Hand-over after the visit to the die shop

The customer cuts punches, die plates and templates in hardened steel. He wants a reciprocating-wire EDM cutting machine with its own control cabinet. Other toolrooms ask for the same, so plan on 60 a year. It is a mid-priced machine: buyers compare prices closely, but they expect it to hold size.

What he needs:
- Cutting travel of at least 480 x 400 mm, on work up to 400 mm high and 350 kg.
- Tapers of 3 degrees either way on work up to 250 mm high.
- Profile error within 0.02 mm, and 100 mm2/min in steel.
- Two shifts a day, with little daily attention.

What it must fit:
- A bay 2.4 m square, doors shut and table at any point of its travel. The cabinet stands outside the bay and must unplug for moving.
- A gallery 2.3 m above the floor.
- A floor and truck that allow 1700 kg for machine and cabinet together.
- Three-phase 380 V, 50 Hz, from a 16 A industrial socket. He allows 2.5 kW, not counting the coolant pump.
- His own coolant tank and pump, about 2 bar, with two 6 mm hoses.
- The 0.18 mm molybdenum wire that he already stocks.

The room is an ordinary toolroom. Water-based coolant gets everywhere, and operators load by crane and reach in by hand. They must be kept from the moving wire and from anything live.

Our shop is a usual machine-tool builder's: turning, milling, grinding, sheet metal, welding, painting and an assembly hall. We can call on foundries, forges, gear cutters, moulders, plastics and electronics firms, and the trade's catalogue suppliers.

# The design

**What moves, the work or the wire**

Cutting forces are almost nil, so the machine is sized by the weight of the work and by what disturbs the wire. I can stand the work still and carry column, arms and drum on the slides, or fix the column and move the work. The first puts a drum that reverses two or three times a minute on the very slides that place the wire. I fix the column and the drum's pedestal to the bed, and put a table on a saddle.

I give the table 550 mm in X and the saddle 450 mm in Y. The Y rails stand 720 mm apart. At the end of X travel the table's centre is 275 mm out, still inside them. With the work centred on the table, and my estimates of 295 kg for table and guard and 215 kg for the saddle, the loaded side carries (295 + 350) x 635/720 + 108 = 677 kg, or 3.3 kN on each of its two blocks. Size 30 blocks are rated at some 30 kN, so they take that easily.

Both axes have a 25 x 5 ball screw and a NEMA 34 stepper. At 5000 microsteps a turn, a step is 0.001 mm. Handwheels on the motors' rear shafts serve for setting up.

The work lies on two stainless rails with 15 x 8 mm ledges, 1068 mm above the floor. The lower nozzle ends 11 mm below the work and 3 mm below the rails, so it passes under the ledges. The rails span 800 mm between bridges. If all 350 kg sits at mid-span, each rail sags 1717 x 800³ / (48 x 200,000 x 380,000) = 0.24 mm. That is constant during a cut, so the operator levels the work after loading it.

**Height and taper**

The upper arm rises 430 mm on the column. With it up, the nozzle is at 1558 mm, which leaves 490 mm above the ledges. A ball screw would let the arm run down when power fails, unless I add a brake. A Tr20x4 screw has a lead angle of 4 degrees, below the friction angle of greased steel on bronze, about 6 degrees, so it holds by itself. A motor in line above the screw would bring its cover to about 2.3 m, with nothing left under the gallery. I hang the motor behind the column and drive by a toothed belt, and the hood ends at 2062 mm.

For taper, the upper guide shifts on two small slides, U and V. On work 250 mm high the rubies stand 250 + 2 + 12 + 23 = 287 mm apart, so 3 degrees needs 15 mm. I give 18 mm each way. The upper pulley and contact ride with the guide, so the wire enters it the same way at any offset.

**Winding 350 m without crossing**

A 160 mm drum straight on a four-pole motor at 1370 rpm runs the wire at 11.5 m/s, with no gearbox in the main drive. One layer at 0.25 mm pitch over 176 mm is 704 turns, or about 354 m.

If the drum stayed put, the wire would swing 88 mm to each side over the 240 mm or so to the nearest pulley. That is about 20 degrees, and it would climb the groove. So the drum unit travels instead. Gears of 24/72 and 27/72 turn a 2 mm pitch screw, which gives exactly 0.25 mm a turn. A separate stepper could do the same, but a lost step would cross the wire. The lower rear pulley stands 3 mm behind the plane of the others and parts the two strands on the drum.

The drum must reverse quickly. Flags call for reversal at 66 mm and for a halt at 74 mm. A solid steel drum has 0.10 kg m2; at the motor's 2.5 N m it needs 5.8 s to stop, and the carriage creeps about 17 mm. A shell with an 8 mm wall on light ends has about 0.037 kg m2. It stops in about 2 s, after some 6 mm. Rubber buffers wait at 79 mm; a halt from full speed may just touch them.

In its usual place a spring loads one pulley with 20 N, so the wire carries about 10 N. That is 390 MPa in 0.025 mm2. At the tensioner's upper stop both rise by about half.

**Keeping the spark where it belongs**

The work is positive and the wire negative, so both must be insulated from the iron. The work bridges stand on 10 mm plates of phenolic laminate with sleeved bolts. The drum's ends, the bushes round the pulley cartridges and the contact posts are laminate too, which stays stiff under a press fit. Two carbide contacts each bend the wire by nearly 4 degrees, which presses it on with about 0.7 N.

Each pulley runs on two small bearings in a brass cartridge, with a labyrinth in front and an acetal cap behind. One set screw frees the unit for a change.

The splash guard rides on the table. The lower arm enters it through a slot that a collar and two pleated curtains close. The drum has a hood, a sliding lid and slots 6 mm wide for the wire. Switches on lid and guard doors make the inverter brake. The drum runs on for about 2 s, so every guard that opens onto the wire needs a lock that holds until the drive is off and the drum at rest. The short standstill at a reversal mustn't free it.

**Making sixty a year**

Bed, saddle, table, column, arms, pedestal and carriage are grey iron, cast in full moulds. Foam patterns need no draft and no pattern store, which suits 60 a year, and iron damps better than a weldment. The shapes need 5 mm fillets, openings to clean out the sand and raised pads, which limit the milling. The bed has 14 mm walls and is open below. The motor and gear housings are small enough for ordinary sand patterns, with 1.5 degrees of draft and 4 mm of stock.

Covers and cabinet are mostly 1.5 mm sheet, laser cut, folded and powder coated, with hardly any tooling. The drum's shaft and shell and the lift and traverse screws are turned C45. Pulleys are hardened bearing steel with ground grooves. The head that hangs from the taper slides is milled aluminium, to spare their small rails.

I buy rails, ball screws, bearings, motors, couplings, bellows, scales, switches, drives and the oil pump. On a timer, the pump oils the X and Y ways, both ball nuts and the traverse nut, which saves daily attention there. The blocks of lift and drum carriage are greased by hand.

**Putting it together**

The bed is levelled, then takes Y rails and drive, saddle, X rails, and the table with its drive hung underneath. Guard, bridges and work rails follow. The column goes on two pins, and the lower arm passes through the collar. Pedestal, carriage and drum come next, then upper arm, taper head and lift. Five pulleys and both guides are set to one plane, and the lower rear pulley 3 mm behind it, before the coolant hoses, most of the wiring and the last covers. The cabinet is built apart and joined by keyed plugs.

**Against the brief**

- Travel 480 x 400 mm: met, 550 x 450 mm.
- Work 400 mm high: met, 490 mm clear.
- Work 350 kg: met; at mid-span it stresses each work rail to 343,000 / 16,900 = 20 MPa, a tenth of stainless steel's yield, and the blocks carry 3.3 kN. The table is rated for 400 kg.
- Taper: met, 15 of 18 mm used.
- Error 0.02 mm and 100 mm2/min: to be tested, the first once the ball screws' accuracy is settled.
- Two shifts: to be tested. I expect to turn the contacts to a fresh face about every 40 hours.
- Bay 2.4 m: met over guard and covers, about 1.85 x 1.90 m swept. The hanging cable loop beside the table and the enclosure asked for below are to be checked.
- Height 2.3 m: met, 2062 mm at the hood and about 2.07 m at the lamp's neck with the arm up.
- Mass 1700 kg: 1420 kg by estimate, without the enclosure and the wire's covers; to be weighed with them.
- Power 2.5 kW: met, rated 2 kW from 380 V. Pulses 620, drum 724, feeds 384, controls and lift 352 VA make about 2.1 kVA.
- His wire and coolant: met, a one-layer drum for 0.18 mm wire and two valves for 6 mm hose.
- Coolant everywhere: not shown; bearings, motors, switches and cabinet need a spray test.
- Price: not shown; castings and bought parts must be quoted for 60 a year.
- Cabinet unplugs: met, by four keyed leads and a mains plug; the coolant pump's plug and the floor anchors must be undone too.
- Hands kept from moving wire and live parts: missed in part. Drum and cabinet are enclosed, but the splash guard is open above and the wire runs bare at the tensioner and along the lower arm, so a hand can still reach it, and the live work. A switched enclosure round the table's whole sweep, opening for the crane, and switched covers over the rest of the bare wire must keep the wire still and the pulses off while open, as must the drum's lid. The emergency stop on the splash guard must move outside the enclosure, whose height and fit in the bay have to be worked out.

Some weak spots remain. At its lowest the upper nozzle is 60 mm above the ledges, so thin plates are flushed from a distance. Trial cuts must show that size and speed hold there, or the guide and nozzle must reach lower. The arm's two rails are only 130 mm apart while the wire is 738 mm out, so an error between them grows nearly sixfold; the wire must be squared again after a change of height. The scales feed only the readout, and the steppers run open loop, so the screws' lead error goes into the profile. Common class 7 screws may err by 0.052 mm in 300 mm. Class 3, with 0.012 mm, or a measured correction in the control must be specified before release. The guard circuit has a single channel. That must change, as a stuck contact could leave the wire running: switches, wiring and relay need two monitored channels, and the leads more poles. The cabinet is tall and light, and must be anchored before use.

To the buyer: the model that follows doesn't yet have the enclosure, the wire's covers, the guard locks, the guards' cut of the pulses or the second channel, and its emergency stop is still on the splash guard. All these changes protect hands, so the machine won't be released until they are in.

design.py (build123d, millimetres) builds the pieces and their assembly, and ends with product, the parts list, where each made piece names the folder of its shop programs. Its other words: bodies: what moves as one, the first standing still; joins: how the copies of a body hold; joints: a tree, each at 0 in the pose drawn; stops: copies that meet at the end of a range; loops: pins that close a linkage; couples: gears, screws, belts and cables; springs: their two ends; cables: drawn only; order: each copy with the way it comes from, and how far; show: about six seconds of the product at work; along: threaded on before the wire is fixed; carries: the load of its use; yearly: how many are made in a year; spec: the ratings, loads, sizes and flows of such a product; drives: what moves each axis; tools: tool points with their payload; unit: two parts of one bought reducer or screw; harnesses: wires and cables with their ends, holds and runs, cut to length. Part 1 of 12:

FILE: design.py
"""Reciprocating-wire EDM cutting machine, 550 x 450 travel, with its control cabinet.

z is up, the bed's drum end lies at y = 0, the table lies toward +y and the operator works from +x.
Castings and covers are drawn about the centre lines of their module, with heights from the floor.
"""
import functools
import itertools
import math
from collections import namedtuple

from build123d import *


SHEET = 1.5  # all covers; bent at an inside radius of one thickness
WIRE_X, WIRE_Y = 20, 1200  # where the wire passes through the work
WIRE_D = 0.18
CAST_R, DATUM_H = 5, 4  # fillets of the castings; datum edges beside rails and blocks
BED_DOWEL, HOUSING_DOWEL = (10, 40), (8, 20)  # ISO 2338
BED_DIAMOND, HOUSING_DIAMOND = (9.95, 2), (7.97, 1.6)  # the second pin of each pair: size over its two lands, and their width
SLOT_PLAY = 3  # along the screw slots of scales and wiring ducts
DRAFT, SAND_STOCK = 1.5, 4  # sand castings

X_RANGE = (-275, 275)
Y_RANGE = (-250, 200)
Z_RANGE = (0, 430)
TAPER_RANGE = (-18, 18)
TRAVERSE = 75  # each way
TENSION_RANGE = (-10, 20)
LID_RANGE = (-175, 175)
DOOR_SWING = 110
TRIP, OVERRUN = 1, 4  # past the travel, to the switch and to the buffer

# Bed
BED_W, BED_L, BED_H, BED_R = 1050, 1660, 450, 55
BED_UNDER, FOOT, FOOT_GAP = 28, 110, 14
BAND_Z, BAND_PROUD = 392, 3
BED_SIDE = BED_W / 2 - BAND_PROUD
DECK_Z, RIM, PAD_Z = 420, 18, 425
BED_WALL, DECK_T, RIB = 14, 18, 12
CROSS_WALLS, CROSS_RIBS, RIB_DEPTH = (600, 1180), (300, 890, 1420), 90
CEILING = DECK_Z - DECK_T
MOUNT_INSET, SOLE_Z, MOUNT_L, MOUNT_HEX = 62, 43, 94, 12  # each foot is turned by the hexagon on its stud, and locked on the sole
HAND_HOLE, HAND_HOLE_AT = (170, 100), (370, 100)  # in the front wall, for the spanner; the rear feet are reached behind the rear cover
DOOR_Z, DOOR_DEPTH = 50, 14
LOUVRE_DOOR_Y, LOUVRE_DOOR_H = (672, 1102), 372
PLAIN_DOOR_Y, PLAIN_DOOR_H = (118, 464), 338
DOOR_LAP = 18  # over the wall on each side
LOUVRE_ROWS, LOUVRE_PITCH, LOUVRE_COLUMNS, LOUVRE = 10, 22, 140, (60, 12, 5)
HINGE_AXIS, HINGE_INSET, LATCH_INSET = 6, 78, 42
REAR_COVER_W, REAR_COVER_H, REAR_COVER_Z = 436, 352, 214
SOCKET_Y, SOCKET_Z = 254, 201
SOCKET_FRAME, SOCKET_WELL, SOCKET_DEPTH = (246, 230), (164, 128), 40
BIG_SOCKETS, SMALL_SOCKETS = ((-34, -20), (34, -14)), ((-48, 34), (-4, 36))
DRAIN, DECK_PORT, DECK_PORT_Z = (-453, 622), 50, (CEILING - 18, PAD_Z)
DRAIN_SUMP_D, DRAIN_Z, DRAIN_FLOOR_T, DRAIN_SPIGOT = 94, 404, 12, 32  # the funnel stands in a sump below the deck
FUNNEL_D, FUNNEL_H, FUNNEL_INLET = 56, DECK_Z - DRAIN_Z + 12, (0, -38, DECK_Z - DRAIN_Z + 7)
DECK_BUSH_H = BED_H - PAD_Z + 3  # the cable ways end above the bed's rim
DOOR_TAB, SUPPLY_Y, SUPPLY_Z = (629, 372), (515, 560), 340
BAR_Y, BAR_Z, BAR_D, BAR_CAP = (76, 1530), 333, 50, 82  # holes for two lifting bars
DRAIN_OUTLET, SENSOR_BOX, EARTH_STUD = (-300, 240), (-410, 770), (-420, 200)

# Saddle and table, about the table's centre
TABLE_Y = 1225
TABLE_L, TABLE_W = 1020, 650
SADDLE_L, SADDLE_EAR = 1150, 120
SADDLE_Z = (532, 615)
TABLE_Z = (755, 810)
WAY_W, WAY_PROUD, WAY_Z = 84, 25, (515, 610)
Y_RAIL_X, Y_RAIL_L, Y_BLOCK = 360, 860, 150
X_RAIL_Y, X_RAIL_L, X_BLOCK, X_RAIL_Z = 250, 1130, 225, 625
SKIRT_Z = (645, 775)
END_COVER_TOP, END_COVER_FACE, END_COVER_EAR, END_COVER_GAP, END_COVER_R = 786, 705, 765, 215, 25
END_COVER_HEM, END_SCREW_Y, END_SCREW_Z = 657, 260, 770
WAY_COVER = (116, 140, 110)
SCALE_L, SCALE_W, SCALE_H, SCALE_HOLES, READER_DROP = 720, 48, 44, 690, 74
Y_SCALE_X = -511
X_SCALE_Y = 130
STRAP_W, STRAP_T, STRAP_BOSS = 36, 6, 6
BED_STRAP_X, BED_STRAP_Z, BED_STRAP_FOOT, BED_STRAP_HOLE = -432, (785, 595), 52, 670
TABLE_STRAP_Y, TABLE_STRAP_Z, TABLE_STRAP_FOOT = 140, 775, 28
SADDLE_DECK, TABLE_DECK, SADDLE_CELL, TABLE_CELL, SUMP_Z = 601, 786, (212, 150), (200, 146), 802
TROUGH_Y, TROUGH_OUTLET, DRAIN_PIPE_L = -150, 212, 160
SEAL_CAP_D, SEAL_CAP_H, SEAL_CAP_SEAT = 75, 7, 8  # one cap shuts the four screw wells of each X block
Y_BUFFER, X_BUFFER, BUFFER_POST = (140, 470), (190, 650), 30  # across and height
Y_DOG_X, Y_DOG_T, Y_DOG_Z = (-92, -45), 14, 458
X_SWITCH, X_DOG_Z, X_DOG_W = (-160, 58), 639, 24

# Feed drive, along the ball screw from its shoulder
FEED_LEAD, FEED_AXIS, NUT_FOOT = 5, 34, 48
X_SHOULDER, X_THREAD, X_NUT, X_SCREW_Z = 450, 680, 120, 680
Y_SHOULDER, Y_THREAD, Y_NUT = 1546, 550, 1310
COUPLING_AT, COUPLING_L = 56, 60
FEED_MOTOR_AT, FEED_MOTOR_L, MOTOR_FLANGE, NEMA34 = 130, 118, 14, 69.6
HANDWHEEL_AT, HANDWHEEL_D, DISH = 258, 110, (14, 42)
DIAL_D, TICKS, TICK_D, TICK_L, TICK_DEPTH = 106, 50, 1.5, 5, 0.3  # a tick is 0.1 mm

# Splash guard and work support
GUARD_L, GUARD_W, GUARD_TOP, GUARD_R, GUARD_FLOOR = 1040, 706, 1227, 20, 2
NOTCH_Z, NOTCH_FOOT, NOTCH_TOP = 1086, 466, 492
SLOT_X, SLOT_Z = 482, (833, 975)
GUARD_DOOR_W, GUARD_LIP = 610, 18
FRONT_SILL, BACK_SILL = 890, 950  # under the operator's door and the one opposite
GUTTER_W, GUTTER_H = 25, 25
FLOOR_SCREWS = ((480, 310), (150, 222))  # at the corners, and along the wet edge
JAMB_PLATE, JAMB_Z, JAMB_HOLES, DOOR_GLAND = (56, 76, 4), 1155, (16, 36), (478, -185)
TABLE_STOP_AT, STOP_GLAND, STOP_BODY_L = (460, 1130), (478, 185), 40  # by the operator's door, between the two handwheels
STOP_WAY, STOP_WAY_AT = (32, 14), (405, 771)  # windows in two ribs carry its cable over the X screw
CURTAIN_T, CURTAIN_END, CURTAIN_SCREWS, COLLAR_PLAY, TRACK_H = 20, 490, 90, 0.3, 12
TRACK_W = CURTAIN_T + 2 * (COLLAR_PLAY + SHEET)
COLLAR_X = (-66, 52)
COLLAR_FLOAT, ARM_PLAY = 4, 1.5  # the collar rides on the cast arm, and rises and falls so far in its tracks
BRIDGE_X, BRIDGE_LEG, BRIDGE_BOLTS, BRIDGE_TOP, INSULATOR_T = 400, 150, 76, 1060, 10
WORK_RAIL, WORK_RAIL_Y, CLAMP_PITCH, RAIL_STEP = (860, 50, 45), 270, 60, 30
WORK_LEDGE_W, WORK_LEDGE_T, WORK_LEDGE_R = 15, 8, 0.8  # carries the work 11 above the lower nozzle

# Column, about the middle of its guide face
COLUMN_X, COLUMN_Y = -55, 462
COLUMN_D, COLUMN_W, COLUMN_TOP = 90, 200, 1985
COLUMN_FOOT_X, COLUMN_FOOT_TOP = (-140, 50), 500
COLUMN_WALL = 14
COVER_W, COVER_Z, VALVE_Z, VALVE_PITCH = 126, (755, 1820), 1180, 42
HOOD_X, HOOD_Z, HOOD_STEP, HOOD_R = (-263, 50), (1698, 2062), (-22, 1993), 22
Z_RAIL_Y, Z_RAIL_L, Z_RAIL_Z, Z_BLOCKS = 65, 620, 1475, (1218, 1300)
Z_STOP_Y, Z_STOP_SINK = -22, 1.5  # two stop screws on spot faces in the column's channel
LIFT_X, LIFT_PITCH, LIFT_THREAD, LIFT_NUT_Z, BELT_CENTRES = -3, 4, 740, 1270, 175
LIFT_DECK, LIFT_MOTOR_Z, LIFT_PULLEY_Z = COLUMN_TOP + 16, 2008, 2024
BELLOWS_W, BELLOWS_H, BELLOWS_FOLD = 208, 66, 12
BELLOWS_SEAT, BELLOWS_SCREWS, BELLOWS_FOOT_X, BELLOWS_HEAD_X, BELLOWS_LIP = 57, 70, 72, 38, 10
CHANNEL_X, NUT_LUG_H, HOOD_FLOOR_SCREWS = (-44, -30), 50, 108
ARM_WAY, ARM_WAY_Y, ARM_WAY_D = (28, 909), (14, 80), 30  # cored way for hose and lead
PLANE_X = WIRE_X - COLUMN_X  # the plane of the pulleys
STRAND_GAP = 3  # the lower rear pulley stands so far behind it, and parts the two strands on the drum
HOLDER_GAP = 15  # from that plane to the faces that carry the pulleys
ARM_FACE, ARM_LIP = PLANE_X - HOLDER_GAP, 100
SLIDE_Z, BEAM_UNDER, BEAM_BACK = (1178, 1340), 1245, 5
ARM_COVER_Y = (-115, 465)
TAIL_X, TAIL_Y, TAIL_UNDER = 35, -170, 1278
LOWER_ARM_Z, LOWER_ARM_Y = (850, 968), (-95, 690)
ARM_PANEL, SPARE_Y, SPARE_Z = 3, (267, 342), 948  # depth of the lower arm's panel, and two blanked holes in it
PULLEY_R = 20  # at the wire
PULLEY_UNDERCUT = ((2.5, -8), (2.3, -7.25), (2.3, -6, 0.6))  # DIN 509 E 0.6 x 0.2
CARTRIDGE_D, CARTRIDGE_END, CAP_SEAT, BUSH_COLLAR, LABYRINTH = 20, -33, 17, 3, 0.4
BUSH_D = 23.92
REAR_PULLEY, THREADING_PULLEY = (-142, 1302), (-146, 1425)
TENSION_PULLEY, IDLER_PULLEY, LOWER_PULLEY = (-182, 1140), (-222, 1205), (-55, 925)
TENSION_RAIL, SLIDER_Z, TENSIONER_UNDER = (-135, 1180), (1145, 1200), 1125
LOWER_CONTACT, ARM_PLUG_AT, CONTACT_LEAD = (230, 936), (230, 899), (185, 899)
CONTACT_W, CONTACT_TILTS = 12, (8, 2.5)  # each contact lies along the wire and bends it by nearly 4 degrees
CONTACT_SEAT, POST_COLLAR, HOLDER_SHANK = 8, 3, 8  # the contact is clamped on brass; the post round it only insulates
WIRE_WAY_X, WIRE_WAY_Y, WIRE_WAY_TOP = (54, 93), 440, 1272  # the beam's relief for the wire at both ends of U travel
READOUT_PIVOT, READOUT_SWING, READOUT_REACH, READOUT_TILT = (-55, 136, 1628), 27, 360, 20
READOUT_RANGE, PARK_SWITCH = (0, 80), (-26, 20)  # the lift runs only while the arm is swung back over this switch
LAMP_AT = (45, 445)

# Taper head, about the wire
HEAD_COVER_X, HEAD_COVER_Y, HEAD_COVER_UNDER = (-150, 55), (-138, 72), 1257
HEAD_WINDOW = (86, 1320)
STAGE_X, STAGE_Y, STAGE_RAIL_L, TAPER_PITCH = -30, -45, 90, 1.5
NOSE_UNDER, NOSE_END, V_SLIDE_Z, U_SLIDE_Z = 1322, 26, (1291, 1309), (1266, 1278)
V_SCREW_Z, U_SCREW_Z, V_RAIL, U_RAIL, V_SLIDE_L, V_SLIDE_W = 1300, 1281, 35, 28, 110, 100
TAPER_SCREW_L, NUT_POCKET_X, NUT_POCKET_W = 90, (-12, 13), 18
BACKLASH_NUT_H, BACKLASH_NUT_L, BACKLASH_SPRING_L = 13, 10, 12  # a sprung second nut keeps U on one flank of its screw; the wire's pull does so for V
UPPER_PULLEY_Z, UPPER_FOOT_Z, LOWER_FOOT_Z, NOZZLE_L = 1215, (1150, 1174), (1011, 1035), 22
UPPER_HEAD_BACK, UPPER_HEAD_REAR, LOWER_HEAD_BACK = -42, -85, -50
UPPER_CONTACT = (-50, 1234)  # on the head, so that it follows U and V
GUIDE_L, GUIDE_NOSE_D, JET_D = 34, 4.5, 6.5  # the ruby lies 12 behind the jet's mouth: the wire may lean 14 degrees

# Drum unit, about the drum's centre
DRUM_Y, DRUM_Z, DRUM_D, DRUM_L = 130, 985, 160, 200
DRUM_END_T, DRUM_LIP, WINDING_L = 20, 3, 176
DRUM_COLLAR = DRUM_L / 2 - DRUM_LIP - DRUM_END_T
PEDESTAL_W, PEDESTAL_WAIST, PEDESTAL_L = 200, 390, 450
PEDESTAL_Z = (480, 705, 815)  # top of the foot, start of the head, top
TROUGH_W, TROUGH_FLOOR, TROUGH_Z, TUNNEL_W, TUNNEL_Z, PEDESTAL_WALL = 128, 772, 775, 112, 866, 14
DRUM_BUFFER, CABLE_POST = (-65, 42, 812), (-205, -40, 826)
DRUM_RAIL_Y, DRUM_RAIL_L, DRUM_BLOCK = 78, 400, 80
NIPPLE_STEM = 90  # brings the nipples of the drum blocks out past the ends of carriage and rails
TRAY_L, TRAY_Y, TRAY_Z, TRAY_R = 810, (-143, 125), (826, 886), 16
APRON_RETURN = 50
HOUSING_W, HOUSING_Z, HOUSING_BEVEL = 190, (890, 1070), 45
MOTOR_FACE, HOUSING_INNER, GEAR_WALL, GEAR_CASE_END = -190, 105, 130, 170.5
MOTOR_PLATE_T, HOUSING_FOOT, BELL_CORE, SEAT_CORE, GEAR_ROOM = 18, 16, 54, 33, 122
DRUM_SEAT, DRUM_SEAT_W, TRAVERSE_SEAT, TRAVERSE_SEAT_W = 47, 14, 35, 10  # housing seats 6204 and 6003, H7
DRUM_SHOULDER, DRUM_FLOAT, BELL_FLOOR = 41, 1, -123  # the bearing at the gears locates the drum, the one at the motor floats
BEARING_COVER_D, BEARING_COVER_T, BEARING_COVER_CIRCLE = 70, 3, 59
CARRIAGE_W, LEDGE_X, LEDGE_W, LEDGE_T, LID_SWITCH = 193, -230, 230, 16, (-10, -105.5, 907.5)
MODULE, PINION_TEETH, IDLER_TEETH, WHEEL_TEETH, GEAR_W = 1.5, 24, 27, 72, 12
FIRST_GEARS, SECOND_GEARS, BACKLASH = 133, 148, 0.1
KEY_W, KEY_FLOOR, KEYWAY_TOP = 5, 5.5, 10.8  # DIN 6885 on a shaft of 17
TAB_WASHER_T, TONGUE_FLOOR, NUT_THREAD_L = 1, 6.5, 8
IDLER_Z = DRUM_Z - MODULE * (PINION_TEETH + WHEEL_TEETH) / 2
TRAVERSE_Z = IDLER_Z - MODULE * (IDLER_TEETH + WHEEL_TEETH) / 2
TRAVERSE_PITCH, TRAVERSE_THREAD, TRAVERSE_NUT_X, BEARING_BLOCK_X = 2, 215, -22, (92, 130)
BEARING_BLOCK_Z, TRAVERSE_SHOULDER, BLOCK_LIP, CENTRE_HOLE = (TRAVERSE_Z - 25, TRAVERSE_Z + 25), 31, 4, 4
DRUM_HOOD_Y, DRUM_HOOD_TOP, DRUM_HOOD_KNEE = 118, 1110, (-58, 1038)
LID_TRACK_X, LID_TRACK_H, LID_PLAY, LID_GUIDE_T = (-355, 220), 20, 0.25, 3
SHIELD_X, SHIELD_Y, SHIELD_TOP = (-165, 78), (-55, 42), 1416
WIRE_SLOT_W, WIRE_SLOT_Z, HOOD_OPENING = 6, 921.5, (TRAVERSE + 10, 20)  # no finger passes the slots
SHUTTER_Z, SHUTTER_T = DRUM_HOOD_TOP + LID_PLAY, 4
STAY_X, STAY_Y, STAY_FOOT, STAY_W, STAY_T = 22, (-165, -130), (915, 955), 32, 3
FRAME_Y, FRAME_L, FRAME_BARS, FRAME_T, STOP_X = -125, 290, (597, 737), 3, 45
SWITCH_PITCH, SWITCH_Z, SWITCH_COVER_DEPTH = 68, 670, 14
FLAG_X, FLAG_H, FLAG_SET, OVERTRAVEL_TRACK = (21, 39), 16, 12, 22  # a stop's outer flag reverses the drum at 66, its inner one halts it at 74
PUMP_Y, PUMP_Z = -20, 560
STATION_Y, STATION_Z = 5, 595

# Cabinet, about its centre; the front faces +x
CABINET_AT = (490, -900)
CABINET_D, CABINET_W, CABINET_H, CABINET_UNDER = 540, 500, 1470, 20
POST, POST_R, PANEL_FOLD, PLINTH_T, ROOF_T, CHEEK_T = 42, 30, 30, 3, 2, 3
CONSOLE = ((0, 1130), (-55, 1040), (-72, 930), (0, 780))  # depth behind the front, height
SCREEN, SCREEN_Z = (316, 242), 1290
METERS_Y, BUTTONS_Y, KEYBOARD_Y, KEYBOARD = (31, 99), (122, 162), -62, (270, 140)
MOUSE_Y, MOUSE_Z, MOUSE_DEPTH = (92, 202), (784, 890), 120
STOP_Y, STOP_Z, STOP_WELL, STOP_DEPTH = 146, 622, 100, 35
CABINET_DOOR_W, CABINET_DOOR_Z, LOCK_PITCH, INLET_DROP = 390, (90, 1400), 800, 425
GASKET_W, GASKET_H, GASKET_INSET = 12, 14, 4
CABINET_FOOT_INSET, ANCHOR_INSET = 24, 70  # it is levelled on its feet and tied to the floor by four anchors M10
MOUSE_L = 80

# Cabinet's electrics; places on the two plates are (across, height), seen from inside
PLATE_W, PLATE_T, PLATE_FOLD, BOSS_L, KEYHOLE_D, KEYHOLE_L = 320, 2, 16, 20, 12, 14
PLATE_X, PLATE_Z, GENERATOR_Y, GENERATOR_Z = -14, (165, 1375), 30, (280, 1030)
DUCT_W, DUCT_H, DUCT_SLOT, DUCT_PITCH, DUCT_Z = 30, 60, 10, 20, (250, 528, 710, 945, 1175)
DUCT_X, CROSS_L, UPRIGHT_L = (PLATE_W - DUCT_W) / 2, PLATE_W - 2 * DUCT_W, DUCT_Z[-1] - DUCT_Z[0] + DUCT_W
BAR_ROW, INVERTER_ROW, BREAKER_ROW, SUPPLY_ROW, DRIVER_ROW = 195, 389, 619, 828, 1060
INVERTER, INVERTER_HOLES = (105, 143, 158), (93, 131)
FEED_DRIVER, TAPER_DRIVER, DRIVER_EAR = (48, 151, 97), (34, 118, 75.5), 12
RESISTOR, RESISTOR_EAR, RESISTOR_PITCH, RESISTOR_ROW, RESISTOR_GUARD = (30, 215, 60), 16, 55, 870, (274, 250, 68)
BOARD_T, BOARD_R, BOARD_INSET, STANDOFF_H, INTERFACE_BOARD, PULSE_BOARD = 1.6, 3, 6, 10, (200, 120), (220, 150)
EDGE_PLUGS, SIGNAL_SOCKET, LINK_SOCKETS = {"J1": -75, "J2": -35, "J3": 25, "J4": 65}, (91, 25), ((28, 49), (-78, -58))
CHANNELS, CHANNEL_PITCH, CHANNEL_AT = 4, 32, (-38, 10)  # switching stages of the pulse board
SINK, SINK_BASE, SINK_FIN, SINK_PITCH = (58, 24, 50), 6, 2, 8  # one for two stages
TO247, TO247_PITCH, TO247_LEGS, TO247_TAB, TO247_HOLE, PAD_T = (15.9, 5, 21), 5.45, 5, 2.35, 20, 0.3
LIMB, CORE_STACK, CLAMP_T, CLAMP_LEG, BOBBIN_T, COIL_L = 40, 42, 3, 40, 1.5, 55  # core 3UI 120
PRIMARY_BUILD, SECONDARY_BUILD, BOBBIN_PLAY = 12, 11, 1.5  # the play lets the yoke seat on the limbs
SLEEVE_D, SLEEVE_HOLE, SLEEVE_COLLAR = 8, 8.2, 2  # the core bolts are insulated, so that they close no turn
TIE_OUT, TIE_Z = 20, 64  # the bolts that draw the yoke onto the limbs
FAN_AT, FAN_CUTOUT, MAIN_SWITCH_AT, MAINS_Z, OUTLET_Z, HANGER_AT, HANGER_R = (60, 1290), 224, (-140, 1250), 1420, 150, (40, 900), 75  # on the back
COMPUTER, KEYBOARD_LEAD, MOUSE_LEAD_Z, GROMMET_D, EARTH_BAR_PITCH, TIE_MOUNT_H = (190, 84, 40), (0, 45), 12, 24, 10, 4.5

# Gear on the 35 x 7.5 top-hat rail (EN 60715). Steps of the housing are (height, how far it stands out); tiers: how far out the wires enter each step
Device = namedtuple("Device", "width steps poles pitch tiers")
BREAKER_STEPS, SLIM_STEPS = ((85, 49.5), (45, 73.5)), ((100, 62), (84, 84), (68, 106), (52, 120.5))
DEVICES = {
    "Main breaker": Device(53.4, BREAKER_STEPS, 3, 17.8, (22,)),
    "Transformer breaker": Device(35.6, BREAKER_STEPS, 2, 17.8, (22,)),
    "Control breaker": Device(17.8, BREAKER_STEPS, 1, 17.8, (22,)),
    "Contactor": Device(45, ((58, 44), (46, 62), (34, 78.5)), 4, 9, (30, 53)),
    "Motor protector": Device(45, ((90, 55), (45, 78)), 3, 14, (25,)),
    "Pump starter": Device(22.5, SLIM_STEPS, 4, 5, (22, 73)),
    "Drive supply": Device(85, ((125, 130),), 4, 7.5, (112,)),
    "Control supply": Device(40, ((125, 118.5),), 4, 6.5, (100,)),
    "Computer supply": Device(40, ((125, 118.5),), 4, 6.5, (100,)),
    "Safety relay": Device(22.5, SLIM_STEPS, 4, 5, (48, 73, 95)),
    "Lift relay": Device(15.8, ((78, 28), (54, 48), (29, 72)), 3, 5, (18, 40)),
    "Potential terminal": Device(12.5, ((70, 45),), 4, 7, ()),
    "End stop": Device(6, ((46, 35),), 0, 0, ())}
DIN_RAILS = {"Long DIN rail": 258, "Short DIN rail": 132}
POTENTIAL, POTENTIAL_ROW = DEVICES["Potential terminal"], 20  # its wires are pushed in from the front, in a row above and one below the rail

# Circular connectors between cabinet and machine: each has its own shell or poles, and a key, so no plug enters another's socket. Rings of poles are (radius, count)
Connector = namedtuple("Connector", "thread barrel rings pin plug_l rating")
CONNECTORS = {
    "Axes": Connector(42, 50, ((0, 1), (6, 6), (12, 12), (18, 18)), 1.5, 80, "250 V 10 A"),
    "Motors": Connector(42, 50, ((15, 8),), 2.5, 80, "500 V 16 A"),
    "Pulses": Connector(22, 24, ((5, 3),), 2.5, 60, "250 V 20 A"),
    "Supply": Connector(22, 24, ((5, 4),), 2, 60, "250 V 15 A"),
    "Pump": Connector(22, 30, ((8, 4),), 2, 60, "500 V 10 A")}
SIGNAL_POLE, BUTTON_POLE, OIL_POLE, STOP_POLE = 19, 31, 33, 35  # where these groups begin in the axes connector

# Connectors of the two boards, and the nets of their pins
SIGNALS = ("x limit", "y limit", "front door", "back door", "z low", "z high", "over left", "reverse", "over right", "drum lid")  # by the ports of the sensor box
PULSE_LINK = ("GATE 1", "GATE 2", "GATE 3", "GATE 4", "GATE RETURN", "0V", "CURRENT", "GAP", "WIRE WHOLE")
INTERFACE_PLUGS = {
    "J1": ("+24V", "0V"),
    "J2": ("VOLTS", "0V", "AMPS", "0V"),
    "J3": ("DRUM CW", "DRUM CCW", "DRUM SLOW", "0V", "+24V_FUSED", "DRUM FAULT"),
    "J4": ("LIFT ON", "LIFT DOWN", "COOLANT", "READY"),
    "J5": ("+24V_FUSED", "0V", *map(str.upper, SIGNALS), "+24V_FUSED", "DRUM START"),
    "J6": PULSE_LINK,
    **{f"J{k}": ("+5V", f"{axis} STEP", "+5V", f"{axis} DIR") for k, axis in enumerate("XYUV", 7)}}
PULSE_PLUGS = {
    "J1": ("+100V", "PGND"),
    "J2": ("WORK+", "CONTACT 1", "CONTACT 2"),
    "J3": PULSE_LINK,
    **{f"J{4 + k}": (f"DRAIN {k + 1}", f"CONTACT {k // 2 + 1}") for k in range(CHANNELS)}}

# Standard parts
PITCH = {3: 0.5, 4: 0.7, 5: 0.8, 6: 1, 8: 1.25, 10: 1.5, 12: 1.75, 16: 2}
CLEARANCE = {3: 3.4, 4: 4.5, 5: 5.5, 6: 6.6, 8: 9, 10: 11, 12: 13.5, 16: 17.5}
COUNTERBORE = {3: 6.5, 4: 8, 5: 10, 6: 11, 8: 15, 10: 18, 12: 20, 16: 26}
CAP_HEAD = {3: (5.5, 2.5), 4: (7, 3), 5: (8.5, 4), 6: (10, 5), 8: (13, 6), 10: (16, 8), 12: (18, 10), 16: (24, 14)}  # ISO 4762: head, key
BUTTON_HEAD = {4: (7.6, 2.2, 2.5), 5: (9.5, 2.75, 3), 6: (10.5, 3.3, 4)}  # ISO 7380: head, height, key
GLAND_BORES, GLAND_L = {"Cable": {10: 4.4, 12: 6.2, 16: 7.2, 20: 11.6, 25: 12.6}, "Conduit": {20: 16.6, 40: 31}}, 20
G18, G34 = (9.73, 0.907), (26.44, 1.814)  # pipe threads G1/8 and G3/4
SENSOR_L, SENSOR_GAP, BUFFER_D, BUFFER_H = 35, 1.5, 20, 15
OIL_PORT_Z, OIL_PITCH, OIL_REACH, OIL_FITTING_L, BOX_PITCH, BOX_H = 36.5, 16, 24, 14, 15, 24
METERING_L = 20
ELBOW_R, ELBOW_NECK, ELBOW_CUFF, ELBOW_BORE = 40, 10, 16, 21.8
CLIP_BAND, CLIP_LEGS, CLIP_REACH = 2.3, 1.6, 8
GREASE_NIPPLE_D = 6  # thread, major diameter
GREASE_NIPPLE_DEEP = 5.5  # length of the thread
GREASE_NIPPLE_AF = 7  # hexagon, across flats
GREASE_NIPPLE_BODY = 3  # height of the hexagon
GREASE_NIPPLE_ANGLE = 0  # the head's lean from the thread's axis
GREASE_NIPPLE_Z = 3  # height at which the head's axis leaves the thread's
GREASE_NIPPLE_OUT = 0  # along the head's axis to its foot
GREASE_NIPPLE_HEAD = 6.5  # diameter of the head's bead, which the coupler grips
Guide = namedtuple("Guide", "width height waist pitch hole bore sink top gap block_w block_l steel_l along across thread deep screw_l")
GUIDE_30 = Guide(28, 26, 20.5, 80, 9, 14, 12, 45, 6, 60, 97.4, 70, 40, 40, 8, 10, 30)
GUIDE_20 = Guide(20, 17.5, 14.6, 60, 6, 9.5, 8.5, 30, 4.6, 44, 77.5, 50.5, 36, 32, 5, 6, 20)
GUIDE_15 = Guide(15, 15, 11, 60, 4.5, 7.5, 5.3, 28, 4.3, 34, 61.4, 39.4, 26, 26, 4, 5, 20)
GUIDE_12 = Guide(12, 8, 10, 25, 3.5, 6, 4.5, 13, 3, 27, 45.4, 32.4, 20, 20, 3, 3.5, 10)

X, Y, Z = Vector(1, 0, 0), Vector(0, 1, 0), Vector(0, 0, 1)
CUT, KEEP = Mode.SUBTRACT, Mode.INTERSECT
WAYS = {"x": X, "y": Y, "z": Z}
VIEWS = {"x": Plane.YZ, "y": Plane.XZ, "z": Plane.XY}  # sketches are (y, z), (x, z) and (x, y)


# ---------------------------------------------------------------- features

def span(size, middle=0):
    return middle - size / 2, middle + size / 2


def both(value):
    return -value, value


def polar(radius, angles):
    return [(radius * math.cos(math.radians(a)), radius * math.sin(math.radians(a))) for a in angles]


def row(pitch, count, middle=0):
    return [middle + pitch * (k - (count - 1) / 2) for k in range(count)]


def grid(us, vs):
    return [(u, v) for u in us for v in vs]


def sketch_plane(axis, at):
    return Plane(WAYS[axis] * at, VIEWS[axis].x_dir, VIEWS[axis].z_dir)


def outline(corners):
    """A face through the corners (u, v); a third number rounds that corner."""
    points, runs = [Vector(*c[:2]) for c in corners], []
    for k, (corner, here) in enumerate(zip(corners, points)):
        if len(corner) == 2 or not corner[2]:
            runs.append((here,))
            continue
        back, ahead = (points[k - 1] - here).normalized(), (points[(k + 1) % len(points)] - here).normalized()
        half = math.radians(back.get_angle(ahead)) / 2
        leg, rise = corner[2] / math.tan(half), corner[2] / math.sin(half) - corner[2]
        runs.append((here + back * leg, here + (back + ahead).normalized() * rise, here + ahead * leg))
    edges = []
    for run, following in zip(runs, runs[1:] + runs[:1]):
        if len(run) == 3:
            edges.append(Edge.make_three_point_arc(*run))
        if (following[0] - run[-1]).length > 1e-6:
            edges.append(Edge.make_line(run[-1], following[0]))
    return Face(Wire(edges))


def prism(axis, corners, extent, mode=Mode.ADD):
    """An outline, extruded along an axis."""
    with BuildSketch(sketch_plane(axis, min(extent))) as section:
        add(outline(corners))
    extrude(section.sketch, max(extent) - min(extent), WAYS[axis], mode=mode)


def drafted(face, extent):
    """A face (y, z), drawn along x from the parting, with draft."""
    way = X * (extent[1] - extent[0])
    with BuildPart() as body:
        with BuildSketch(sketch_plane("x", extent[0])) as section:
            add(face)
        extrude(section.sketch, way.length, way)
        draft(body.faces() - body.faces().filter_by(Axis.X), Plane(X * extent[0], z_dir=way), DRAFT)
    add(body.part)


def blend_roots(casting, x, width, top):
    """Fillets ribs, bosses and walls where they rise from the face at x, within a width and up to a height."""
    fillet([edge for edge in casting.edges().filter_by_position(Axis.X, x - 0.01, x + 0.01) if abs(edge.center().Y) < width / 2 and HOUSING_Z[0] < edge.center().Z < top], 3)


def pads(axis, centres, size, extent, r=0, mode=Mode.ADD):
    """A pattern of rectangles with corner radius r, extruded along an axis."""
    with BuildSketch(sketch_plane(axis, min(extent))) as section:
        with Locations(*centres):
            (u0, u1), (v0, v1) = span(size[0]), span(size[1])
            add(outline([(u0, v0, r), (u1, v0, r), (u1, v1, r), (u0, v1, r)]))
    extrude(section.sketch, max(extent) - min(extent), WAYS[axis], mode=mode)


def block(x, y, z, mode=Mode.ADD, r=0, axis="z"):
    """A block between limits; r rounds its edges along the axis."""
    limits = {"x": x, "y": y, "z": z}
    extent = limits.pop(axis)
    u, v = limits.values()
    pads(axis, [(sum(u) / 2, sum(v) / 2)], (abs(u[1] - u[0]), abs(v[1] - v[0])), extent, r, mode)


def cast_block(size, height, r):
    """A block with rounded corners and a rounded top."""
    with BuildPart() as core:
        block(span(size[0]), span(size[1]), (0, height), r=r)
        fillet(core.edges().group_by(Axis.Z)[-1], CAST_R)
    return core.part


def cells(axis, centres, size, extent, r=6):
    """Pockets in a casting, from their mouth to their filleted floor."""
    plane, way = sketch_plane(axis, extent[0]), WAYS[axis] * (extent[1] - extent[0])
    core = cast_block(size, way.length, r)
    add([core.moved(facing(plane.from_local_coords(centre), way, plane.x_dir)) for centre in centres], mode=CUT)


def blend(casting, way, at, walls=True):
    """Fillets a cast floor, which looks that way, into the bosses on it and the walls round it."""
    floors = [face for face in casting.faces().filter_by(GeomType.PLANE) if face.normal_at().dot(way) > 0.999 and abs(face.center().dot(way) - at * sum(way)) < 0.01]
    fillet([edge for face in floors for wire in (face.wires() if walls else face.inner_wires()) for edge in wire.edges()], CAST_R)


def rounds(axis, centres, d, extent, mode=Mode.ADD):
    """A pattern of bosses or holes along an axis."""
    with BuildSketch(sketch_plane(axis, min(extent))) as section:
        with Locations(*centres):
            Circle(d / 2)
    extrude(section.sketch, max(extent) - min(extent), WAYS[axis], mode=mode)


def disc(d, extent, mode=Mode.ADD):
    rounds("z", [(0, 0)], d, extent, mode)


def hexagon(flats, extent, mode=Mode.ADD):
    prism("z", polar(flats / math.sqrt(3), range(0, 360, 60)), extent, mode)


def turned(profile, mode=Mode.ADD):
    """A profile (r, z), revolved about z."""
    with BuildSketch(Plane.XZ) as section:
        add(outline(profile))
    revolve(section.sketch, Axis.Z, mode=mode)


def stepped(start, *steps, lead_in=0.5):
    """A shaft along z: each step is (diameter, where it ends); both ends are chamfered."""
    profile, z = [], start
    for d, end in steps:
        profile += [(d / 2, z), (d / 2, end)]
        z = end
    first, last = profile[0][0], profile[-1][0]
    turned([(0, start), (first - lead_in, start), (first, start + lead_in), *profile[1:-1], (last, z - lead_in), (last - lead_in, z), (0, z)])


def folded(axis, line, extent, t=SHEET):
    """Sheet folded along a line (u, v), lying to its left; a third number is that bend's outside radius."""
    points = [Vector(*p[:2]) for p in line]
    lefts = [Z.cross((b - a).normalized()) for a, b in zip(points, points[1:])]
    near, far = [], []
    for corner, here, before, after in zip(line, points, lefts[:1] + lefts, lefts + lefts[-1:]):
        other, turn = here + (before + after) * (t / (1 + before.dot(after))), before.cross(after).Z
        outer = corner[2] if len(corner) > 2 else 2 * t
        radii = (0, 0) if abs(turn) < 1e-9 else (outer, outer - t) if turn > 0 else (outer - t, outer)
        near.append((here.X, here.Y, radii[0]))
        far.append((other.X, other.Y, radii[1]))
    prism(axis, near + far[::-1], extent)


def pan(x, y, z, base, flanges, t=SHEET):
    """Sheet folded into the faces of a box: the base face, such as "+z", and flanges, such as "-x +x"; corners have reliefs and 0.2 of gap."""
    box, flanges = {"x": sorted(x), "y": sorted(y), "z": sorted(z)}, flanges.split()

    def inward(face, depth):
        return box[face[1]][0] + depth if face[0] == "-" else box[face[1]][1] - depth

    def trimmed(axis, by):
        return [inward(sign + axis, by * (sign + axis in flanges)) for sign in "-+"]

    block(**{axis: (inward(base, 0), inward(base, t)) if axis == base[1] else trimmed(axis, 2 * t) for axis in "xyz"})
    for flange in flanges:
        along, = set("xyz") - {base[1], flange[1]}
        bend = [(2 * t, 0, 0), (0, 0, 2 * t), (0, 2 * t, 0), (t, 2 * t, 0), (t, t, t), (2 * t, t, 0)]
        order = 1 if base[1] < flange[1] else -1
        prism(along, [(*(inward(base, a), inward(flange, b))[::order], r) for a, b, r in bend], trimmed(along, 2 * t))
        block(**{along: trimmed(along, t + 0.2), flange[1]: (inward(flange, 0), inward(flange, t)), base[1]: (inward(base, 2 * t), box[base[1]][base[0] == "-"])})


def spur_gear(teeth, extent):
    """Involute teeth of 20 degrees about z; one tooth points along x."""
    pitch_r = MODULE * teeth / 2
    base_r, root_r, tip_r = pitch_r * math.cos(math.radians(20)), pitch_r - 1.25 * MODULE, pitch_r + MODULE

    def involute(r):
        angle = math.acos(min(base_r / r, 1))
        return math.tan(angle) - angle

    def flank(tooth, side, r):
        angle = 2 * math.pi * tooth / teeth + side * (math.pi / (2 * teeth) - BACKLASH / (2 * pitch_r) + involute(pitch_r) - involute(r))
        return Vector(r * math.cos(angle), r * math.sin(angle))

    start, edges = max(base_r, root_r), []
    for tooth in range(teeth):
        for side in (-1, 1):
            edges.append(Edge.make_three_point_arc(*[flank(tooth, side, r) for r in (start, pitch_r, tip_r)]))
            if start > root_r:
                edges.append(Edge.make_line(flank(tooth, side, root_r), flank(tooth, side, start)))
        edges.append(Edge.make_line(flank(tooth, -1, tip_r), flank(tooth, 1, tip_r)))
        edges.append(Edge.make_line(flank(tooth, 1, root_r), flank(tooth + 1, -1, root_r)))
    with BuildSketch(Plane.XY.offset(extent[0])) as section:
        add(Face(Wire.combine(edges)[0]))
    extrude(section.sketch, extent[1] - extent[0], Z)


def pleats(length, folds, crest, depth, flange=3):
    """The zigzag (along, across) of a bellows between its two end flanges."""
    step = (length - 2 * flange) / (2 * folds)
    return [(flange + k * step, crest - depth * (k % 2)) for k in range(2 * folds + 1)]


@functools.cache
def drill_shape(*profile):
    return Solid.revolve(Plane.XZ * outline(profile), 360, Axis.Z)


def holes_of(piece):
    """The drilled holes of a piece, in its own coordinates."""
    found = {}
    for copy, seat, *sizes in DRILLED:
        if copy.rpartition("-")[0] == piece:
            own = Plane(place_of(copy).inverse() * seat)
            found[tuple(round(v, 2) + 0 for v in (*own.origin, *own.z_dir))] = Hole(own.origin, -own.z_dir, *sizes)
    return list(found.values())


def screw_holes(piece):
    """Drills, counterbores and taps a piece for all the screws, pins and fittings that meet it."""
    drills = []
    for at, way, d, depth, pitch, bore, sink in holes_of(piece):
        core, floor = (d - pitch) / 2, -depth - 3 * pitch
        mouth = [(0, sink), (bore / 2, sink), (bore / 2, 0)] if sink else [(0, 0)]
        tip = [(core, -depth), (core, floor), (0, floor - 0.6 * core)] if pitch else [(0, floor)]
        drills.append(drill_shape(*mouth, (d / 2, 0), (d / 2, -depth), *tip).moved(facing(at, -way)))
    add(drills, mode=CUT)


# ---------------------------------------------------------------- layout: where each copy stands, what it moves with, and its screws

PLACES, BODIES, DOORS, PULLEYS, HOLDS, FIXINGS, DRILLED, HELD, WELDS = {}, {"frame": []}, {}, {}, {}, [], [], [], []
Hole = namedtuple("Hole", "at way d depth pitch bore sink")
Fixing = namedtuple("Fixing", "copies d length heads through into sink after detour")
Door = namedtuple("Door", "leaf wall at outward outboard hinges latches")
Latch = namedtuple("Latch", "barrel nut cam")
Pulley = namedtuple("Pulley", "wheel nut spacer cartridge bush cap bearings holder")


def facing(origin, z_dir, x_dir=None):
    return Location(Plane(origin=origin, x_dir=x_dir, z_dir=z_dir))


def point(frame, *xyz):
    return tuple(round(v, 3) for v in (frame * Pos(*xyz)).position)


def direction(frame, way=Z):
    return tuple(round(v, 6) for v in (frame * Pos(*way)).position - frame.position)


def place(piece, body, *locations):
    """Adds copies of a piece to a body, and gives their names."""
    known = PLACES.setdefault(piece, [])
    names = [f"{piece}-{len(known) + k + 1}" for k in range(len(locations))]
    known.extend(locations)
    BODIES.setdefault(body, []).extend(names)
    return names


def place_of(copy):
    piece, _, number = copy.rpartition("-")
    return PLACES[piece][int(number) - 1]


def body_of(copy):
    return next(body for body, members in BODIES.items() if copy in members)


def every(*pieces):
    return [f"{piece}-{k + 1}" for piece in pieces for k in range(len(PLACES[piece]))]


def hole(copy, seat, d, depth, pitch=0, bore=0, sink=0):
    """A hole from the seat inward, tapped if it has a pitch; a counterbore stands on the seat."""
    DRILLED.append((copy, seat, d, depth, pitch, bore, sink))


def screws(kind, d, length, frame, heads, way, through, into, sink=0, after=None, detour=None):
    """Screws whose heads bear at the given points and whose shanks point along way.

    sink: the depth of their counterbores; after: the copy that a set screw bears on; detour: the way or ways by which they are brought in.
    """
    seats = [frame * facing(head, -way) for head in heads]
    copies = place(f"{kind} screw M{d}x{length}", body_of(into), *seats)
    through = [through] if isinstance(through, str) else through
    FIXINGS.append(Fixing(copies, d, length, seats, through, into, sink, after or into, [detour] if isinstance(detour, Vector) else detour))
    for seat in seats:
        hole(into, seat, d, length + 2 * PITCH[d], PITCH[d], CLEARANCE[d], 0 if through else sink)
        for copy in through:
            hole(copy, seat, CLEARANCE[d], length, 0, COUNTERBORE[d], sink)
    return copies


def rail_holes(guide, length):
    return row(guide.pitch, int((length - 2 * guide.hole - 2) // guide.pitch) + 1)


def guideway(axis, guide, length, frames, stations, base, slide, body, sink):
    """Profile rails on a base, and their blocks under a slide."""
    for frame in frames:
        rail, = place(f"{axis} rail", body_of(base), frame)
        screws("Cap", guide.thread, guide.screw_l, frame, [(x, 0, guide.height - guide.sink) for x in rail_holes(guide, length)], -Z, rail, base)
        for station in stations:
            carriage, = place(f"{axis} block", body, frame * Pos(station, 0, 0))
            seat = guide.top + guide.screw_l - guide.thread
            screws("Cap", guide.thread, guide.screw_l, frame, [(x, y, seat) for x, y in grid(span(guide.along, station), span(guide.across))], -Z, slide, carriage, sink)


def feed_drive(axis, frame, thread, nut_at, base):
    """Ball screw, supports, coupling, stepper and handwheel on a base, with the nut on the saddle."""
    fixed, rotor = body_of(base), f"{axis.lower()} screw"
    nut_frame, motor_frame, tail = frame * Pos(0, 0, nut_at), frame * Pos(0, 0, FEED_MOTOR_AT), -thread - 6
    place(f"{axis} ball screw", rotor, frame)
    place("Fixed support rings", rotor, frame)
    place("Lock nut M20", rotor, frame * Pos(0, 0, 47))
    place("Free support bearing", rotor, frame * Pos(0, 0, tail))
    place("Coupling", rotor, frame * Pos(0, 0, COUPLING_AT))
    shaft, = place("Feed motor shaft", rotor, motor_frame)
    wheel, = place("Handwheel", rotor, frame * Pos(0, 0, HANDWHEEL_AT))
    support, = place("Fixed support", fixed, frame)
    free, = place("Free support", fixed, frame * Pos(0, 0, tail))
    bracket, = place("Motor bracket", fixed, motor_frame)
    motor, = place("Feed motor", fixed, motor_frame)
    nut, = place(f"{axis} ball nut", "saddle", nut_frame)
    housing, = place("Nut housing", "saddle", nut_frame)
    screws("Cap", 8, 65, frame, [(x, 16, z) for x, z in grid(span(70), (10, 29))], -Y, support, base)
    screws("Cap", 8, 65, frame, [(x, 16, tail) for x in span(70)], -Y, free, base)
    screws("Cap", 8, 25, motor_frame, [(x, 10 - FEED_AXIS, z) for x, z in grid(span(60), (-64, -36))], -Y, bracket, base)
    screws("Cap", 6, 20, motor_frame, [(x, y, 9) for x, y in grid(span(NEMA34), span(NEMA34))], -Z, motor, bracket)
    screws("Cap", 6, 20, nut_frame, [(x, y, 10) for x, y in polar(25.5, (0, 45, 135, 180, 225, 315))], -Z, nut, housing)
    screws("Cap", 8, 30, nut_frame, [(x, NUT_FOOT + 16, z) for x, z in grid(span(56), (-10, -35))], -Y, "Saddle-1", housing,
           **({"sink": 100, "detour": Y * -700} if axis == "X" else {"sink": 86}))
    place("Oil fitting", "saddle", nut_frame * Rot(0, 0, 22.5) * facing((31, 0, 5), X, Y))
    screws("Set", 6, 10, frame, [(0, 16, HANDWHEEL_AT + 19)], -Y, [], wheel, 25, after=shaft)


def hang(door, body, wall, edge, heights, outward, outboard, screwed, padded=False):
    """Two hinges on an upright axis, welded to the door; a sheet wall has tapped pads behind it."""
    DOORS[body] = Door(door, wall, (*edge, heights[0]), outward, outboard, [], {})
    for z in heights:
        frame = facing((*edge, z), outboard.cross(outward), outboard)
        leaf, = place("Hinge leaf", body_of(wall), frame)
        knuckle, = place("Hinge knuckle", body, frame)
        DOORS[body].hinges.append((leaf, knuckle))
        WELDS.append((knuckle, door))
        heads = [(16, 3 - HINGE_AXIS, h) for h in span(36)]
        if padded:
            pad, = place("Hinge pad", body_of(wall), frame * facing((16, -HINGE_AXIS - SHEET, 0), -Y, X))
            screws("Button", 4, 10, frame, heads, -Y, [leaf, wall], pad)
            WELDS.append((pad, wall))
        elif screwed:
            screws("Button", 4, 10, frame, heads, -Y, leaf, wall)
        else:
            WELDS.append((leaf, wall))


def latch(body, frame, cam, pieces=("Latch body", "Latch knob"), which="latch"):
    """A quarter-turn latch; the frame lies on the door's face, its x toward the jamb."""
    name = f"{body} {which}"
    DOORS[body].latches[name] = Latch(place(pieces[0], body, frame) + place(pieces[1], name, frame), *place("Panel nut M16", body, frame * Pos(0, 0, -SHEET - 4)), *place(cam, name, frame))


def guide_pulley(name, frame, centre, holder, way, wall):
    """A pulley on two bearings in a capped brass cartridge and its insulating bush, locked by a set screw that points along way."""
    seat = frame * facing(centre, X, Y)
    wheel, = place("Guide pulley", name, seat)
    nut, = place("Nut M5", name, seat * Pos(0, 0, -31.7))
    spacer, = place("Pulley spacer", name, seat * Pos(0, 0, -22))
    cartridge, = place("Cartridge", body_of(holder), seat)
    bush, = place("Cartridge bush", body_of(holder), seat)
    cap, = place("Cartridge cap", body_of(holder), seat * Pos(0, 0, CARTRIDGE_END))
    stations = [seat * Pos(0, 0, z) for z in (-11, -27)]
    bearings = list(zip(place("Pulley bearing inner", name, *stations), place("Pulley bearing outer", body_of(holder), *stations)))
    screws("Set", 4, 5, frame, [Vector(centre) - X * (HOLDER_GAP + 6) - way * (BUSH_D / 2 + 5)], way, [], holder, wall, after=bush)
    PULLEYS[name] = Pulley(wheel, nut, spacer, cartridge, bush, cap, bearings, holder)


def gland(name, thread, wall, at, out, depth, kind="Cable"):
    """A gland in a hole of the wall, tapped unless the wall is sheet."""
    seat = facing(at, out)
    copy, = place(f"{kind} gland M{thread}", body_of(wall), seat)
    hole(wall, seat, *((thread, depth + 1, 1.5) if depth > SHEET else (thread + 0.5, depth)))
    HELD.append((copy, wall))
    HOLDS[name] = {"by": copy, "at": point(seat, 0, 0, GLAND_L / 4), "along": tuple(out)}


def elbow_mouth(angle):
    """Where the bend of a conduit elbow ends."""
    return Pos(ELBOW_R, 0, ELBOW_NECK) * Rot(0, angle, 0) * Pos(-ELBOW_R, 0, 0)


def conduit_elbow(name, angle, wall, at, toward, depth):
    """A conduit elbow M25 in a wall that faces -x."""
    seat = facing(at, -X, toward)
    copy, = place(f"Conduit elbow {angle}", body_of(wall), seat)
    hole(wall, seat, 25, depth + CAST_R, 1.5)
    HELD.append((copy, wall))
    HOLDS[name] = {"by": copy, "at": point(seat * elbow_mouth(angle), 0, 0, ELBOW_CUFF / 2), "along": direction(seat * elbow_mouth(angle))}


def clip(name, d, wall, at, out, along):
    """A P-clip and its screw on a face."""
    seat = facing(at, out, along.cross(out))
    copy, = place(f"P-clip {d}", body_of(wall), seat)
    screws("Button", 5, 10, seat, [(d / 2 + CLIP_REACH, 0, CLIP_LEGS)], -Z, copy, wall)
    HELD.append((copy, wall))
    HOLDS[name] = {"by": copy, "at": point(seat, 0, 0, d / 2 + CLIP_BAND), "along": direction(seat, Y)}


def barrel(piece, wall, face, toward, nut_at):
    """A sensor or magnet M12x1 that looks toward its target, and the lock nut so far behind its face."""
    seat = facing(face, toward)
    place(piece, body_of(wall), seat)
    BARREL_NUTS[every(piece)[-1]], = place("Sensor nut", body_of(wall), seat * Pos(0, 0, -nut_at - 4))


def buffer(wall, at, out):
    """A rubber buffer on a stud."""
    seat = facing(at, out)
    copy, = place("Buffer", body_of(wall), seat)
    hole(wall, seat, 6, 10, 1)
    return copy


def dowels(pieces, d, length, base, on_it, seats):
    """A round dowel and a diamond pin, pressed into a base up to their middles, locate what stands on it; the pin's lands lie across the line between them."""
    apart = seats[1].position - seats[0].position
    for piece, seat in zip(pieces, seats):
        place(piece, body_of(base), facing(point(seat, 0, 0, -length / 2), Z, apart))
        hole(base, seat, d, length / 2 + 2)
        hole(on_it, seat * Rot(180, 0, 0), d, length / 2 + 2)

def on_console(face, share, y):
    """A place on one of the console's three faces, z pointing out of it."""
    upper, lower = (Vector(CABINET_D / 2 + x, y, z) for x, z in CONSOLE[face:face + 2])
    return facing(upper + (lower - upper) * share, Y.cross(upper - lower), Y)


def mounting_plate(piece, wall, frame, spots):
    """A plate that is screwed to bosses, which are welded to the wall."""
    plate, = place(piece, "frame", frame)
    for spot in spots:
        boss, = place("Weld boss", "frame", frame * Pos(*spot, -PLATE_T))
        screws("Button", 6, 12, frame, [(*spot, 0)], -Z, plate, boss, detour=[Vector(direction(frame)) * 120, Y * CABINET_W])
        WELDS.append((boss, wall))


def mount(piece, on, seat, spots, foot, screw=("Button", 4, 10), detour=None):
    """A piece that is screwed on through a foot of that thickness."""
    copy, = place(piece, "frame", seat)
    screws(*screw, seat, [(*spot, foot) for spot in spots], -Z, copy, on, detour=detour)
    return copy


def din_rail(piece, seat, pieces):
    """A top-hat rail on the mounting plate, and its row of devices from the left."""
    widths = [DEVICES[name].width for name in pieces]
    rail = mount(piece, "Mounting plate-1", seat, [(x, 0) for x in span(DIN_RAILS[piece] - 30)], 1, ("Button", 4, 6))
    for k, name in enumerate(pieces):
        CLIPPED.append((*place(name, "frame", seat * Pos(sum(widths[:k]) + (widths[k] - sum(widths)) / 2, 0, 0)), rail))


def duct_screws(length):
    count = math.ceil(length / 350) + 1
    return row((length - 80) / (count - 1), count)


def board_holes(size):
    return grid(row(size[0] / 2 - BOARD_INSET, 3), span(size[1] - 2 * BOARD_INSET))


def circuit_board(piece, plate, seat, size):
    """A board on six standoffs; gives the frame of its upper face."""
    board, = place(piece, "frame", seat * Pos(0, 0, STANDOFF_H))
    for spot in board_holes(size):
        standoff, = place("Standoff", "frame", seat * Pos(*spot))
        hole(plate, place_of(standoff), 3, PLATE_T, PITCH[3])
        screws("Cap", 3, 6, seat, [(*spot, STANDOFF_H + BOARD_T)], -Z, board, standoff)
    return seat * Pos(0, 0, STANDOFF_H + BOARD_T)


def tie_mount(name, d, wall, seat):
    """An adhesive mount, for a bundle so thick that runs along the seat's x."""
    copy, = place("Tie mount", "frame", seat)
    STUCK.append((copy, wall))
    HOLDS[name] = {"tie": copy, "at": point(seat, 0, 0, TIE_MOUNT_H + d / 2), "along": direction(seat, X)}
    return copy


def earth_point(wall, seat):
    """A welded earth stud, with the lock washer and the nut that hold a ring terminal on its collar."""
    stud, = place("Earth weld stud", body_of(wall), seat)
    EARTH_NUTS[stud] = place("Lock washer", body_of(wall), seat * Pos(0, 0, 3)) + place("Nut M6", body_of(wall), seat * Pos(0, 0, 4))
    WELDS.append((stud, wall))
    return stud


def on_back(y, z):
    """A place on the outside of the cabinet's back."""
    return CABINET * facing((-CABINET_D / 2, y, z), -X, -Y)


def behind(seat):
    """The same place on the other face of the sheet."""
    return seat * Pos(0, 0, -SHEET) * Rot(180, 0, 0)


BARREL_NUTS, EARTH_NUTS, CLIPPED, STUCK = {}, {}, [], []
BED = Location()
TABLE = Pos(0, TABLE_Y, 0)
COLUMN = Pos(COLUMN_X, COLUMN_Y, 0)
HEAD = Pos(WIRE_X, WIRE_Y, 0)
DRUM = Pos(WIRE_X, DRUM_Y, 0)
CABINET = Pos(*CABINET_AT, 0)
HALF_TURN = Rot(0, 0, 180)

# Bed
MOUNTS = grid(span(BED_W - 2 * MOUNT_INSET), (MOUNT_INSET, BED_L - MOUNT_INSET))
LOUVRE_DOOR = facing((-BED_W / 2, sum(LOUVRE_DOOR_Y) / 2, DOOR_Z + LOUVRE_DOOR_H / 2), -X, -Y)
PLAIN_DOOR = facing((BED_SIDE, sum(PLAIN_DOOR_Y) / 2, DOOR_Z + PLAIN_DOOR_H / 2), X, Y)
LOUVRE_DOOR_W, PLAIN_DOOR_W = LOUVRE_DOOR_Y[1] - LOUVRE_DOOR_Y[0], PLAIN_DOOR_Y[1] - PLAIN_DOOR_Y[0]
REAR_COVER = facing((0, BAND_PROUD, REAR_COVER_Z), -Y, X)
SOCKETS = facing((-BED_SIDE, SOCKET_Y, SOCKET_Z), -X, -Y)
place("Bed", "frame", BED)
place("Levelling foot", "frame", *[Pos(x, y, 0) for x, y in MOUNTS])
place("Nut M16", "frame", *[Pos(x, y, SOLE_Z) for x, y in MOUNTS])
place("Louvre door", "louvre door", LOUVRE_DOOR)
hang("Louvre door-1", "louvre door", "Bed-1", (-BED_W / 2 - HINGE_AXIS, LOUVRE_DOOR_Y[0] - HINGE_AXIS), (DOOR_Z + HINGE_INSET, DOOR_Z + LOUVRE_DOOR_H - HINGE_INSET), -X, -Y, True)
latch("louvre door", LOUVRE_DOOR * Pos(LATCH_INSET - LOUVRE_DOOR_W / 2, 0, DOOR_DEPTH) * HALF_TURN, "Bed latch cam")
place("Plain door", "plain door", PLAIN_DOOR)
hang("Plain door-1", "plain door", "Bed-1", (BED_SIDE + HINGE_AXIS, PLAIN_DOOR_Y[1] + HINGE_AXIS), (DOOR_Z + 45, DOOR_Z + PLAIN_DOOR_H - 45), X, Y, True)
latch("plain door", PLAIN_DOOR * Pos(LATCH_INSET - PLAIN_DOOR_W / 2, 0, DOOR_DEPTH) * HALF_TURN, "Bed latch cam")
place("Rear cover", "frame", REAR_COVER)
screws("Button", 5, 10, REAR_COVER, [(x, y, SHEET) for x, y in grid(span(REAR_COVER_W - 20), span(REAR_COVER_H - 20))], -Z, "Rear cover-1", "Bed-1")
place("Socket frame", "frame", SOCKETS)
place("Socket well", "frame", SOCKETS)
screws("Button", 4, 10, SOCKETS, [(x, y, SHEET) for x, y in grid(span(SOCKET_FRAME[0] - 16), span(SOCKET_FRAME[1] - 16))], -Z, "Socket frame-1", "Bed-1")
BED_SOCKETS, SOCKET_NUTS = [], []
for (name, connector), spot in zip(CONNECTORS.items(), BIG_SOCKETS + SMALL_SOCKETS):
    BED_SOCKETS += place(f"{name} socket", "frame", SOCKETS * Pos(*spot, SHEET - SOCKET_DEPTH))
    SOCKET_NUTS += place(f"Panel nut M{connector.thread}", "frame", SOCKETS * Pos(*spot, -SOCKET_DEPTH - 4))
TAB = facing((-BED_SIDE, *DOOR_TAB), -X, -Y)
place("Door tab", "frame", TAB)
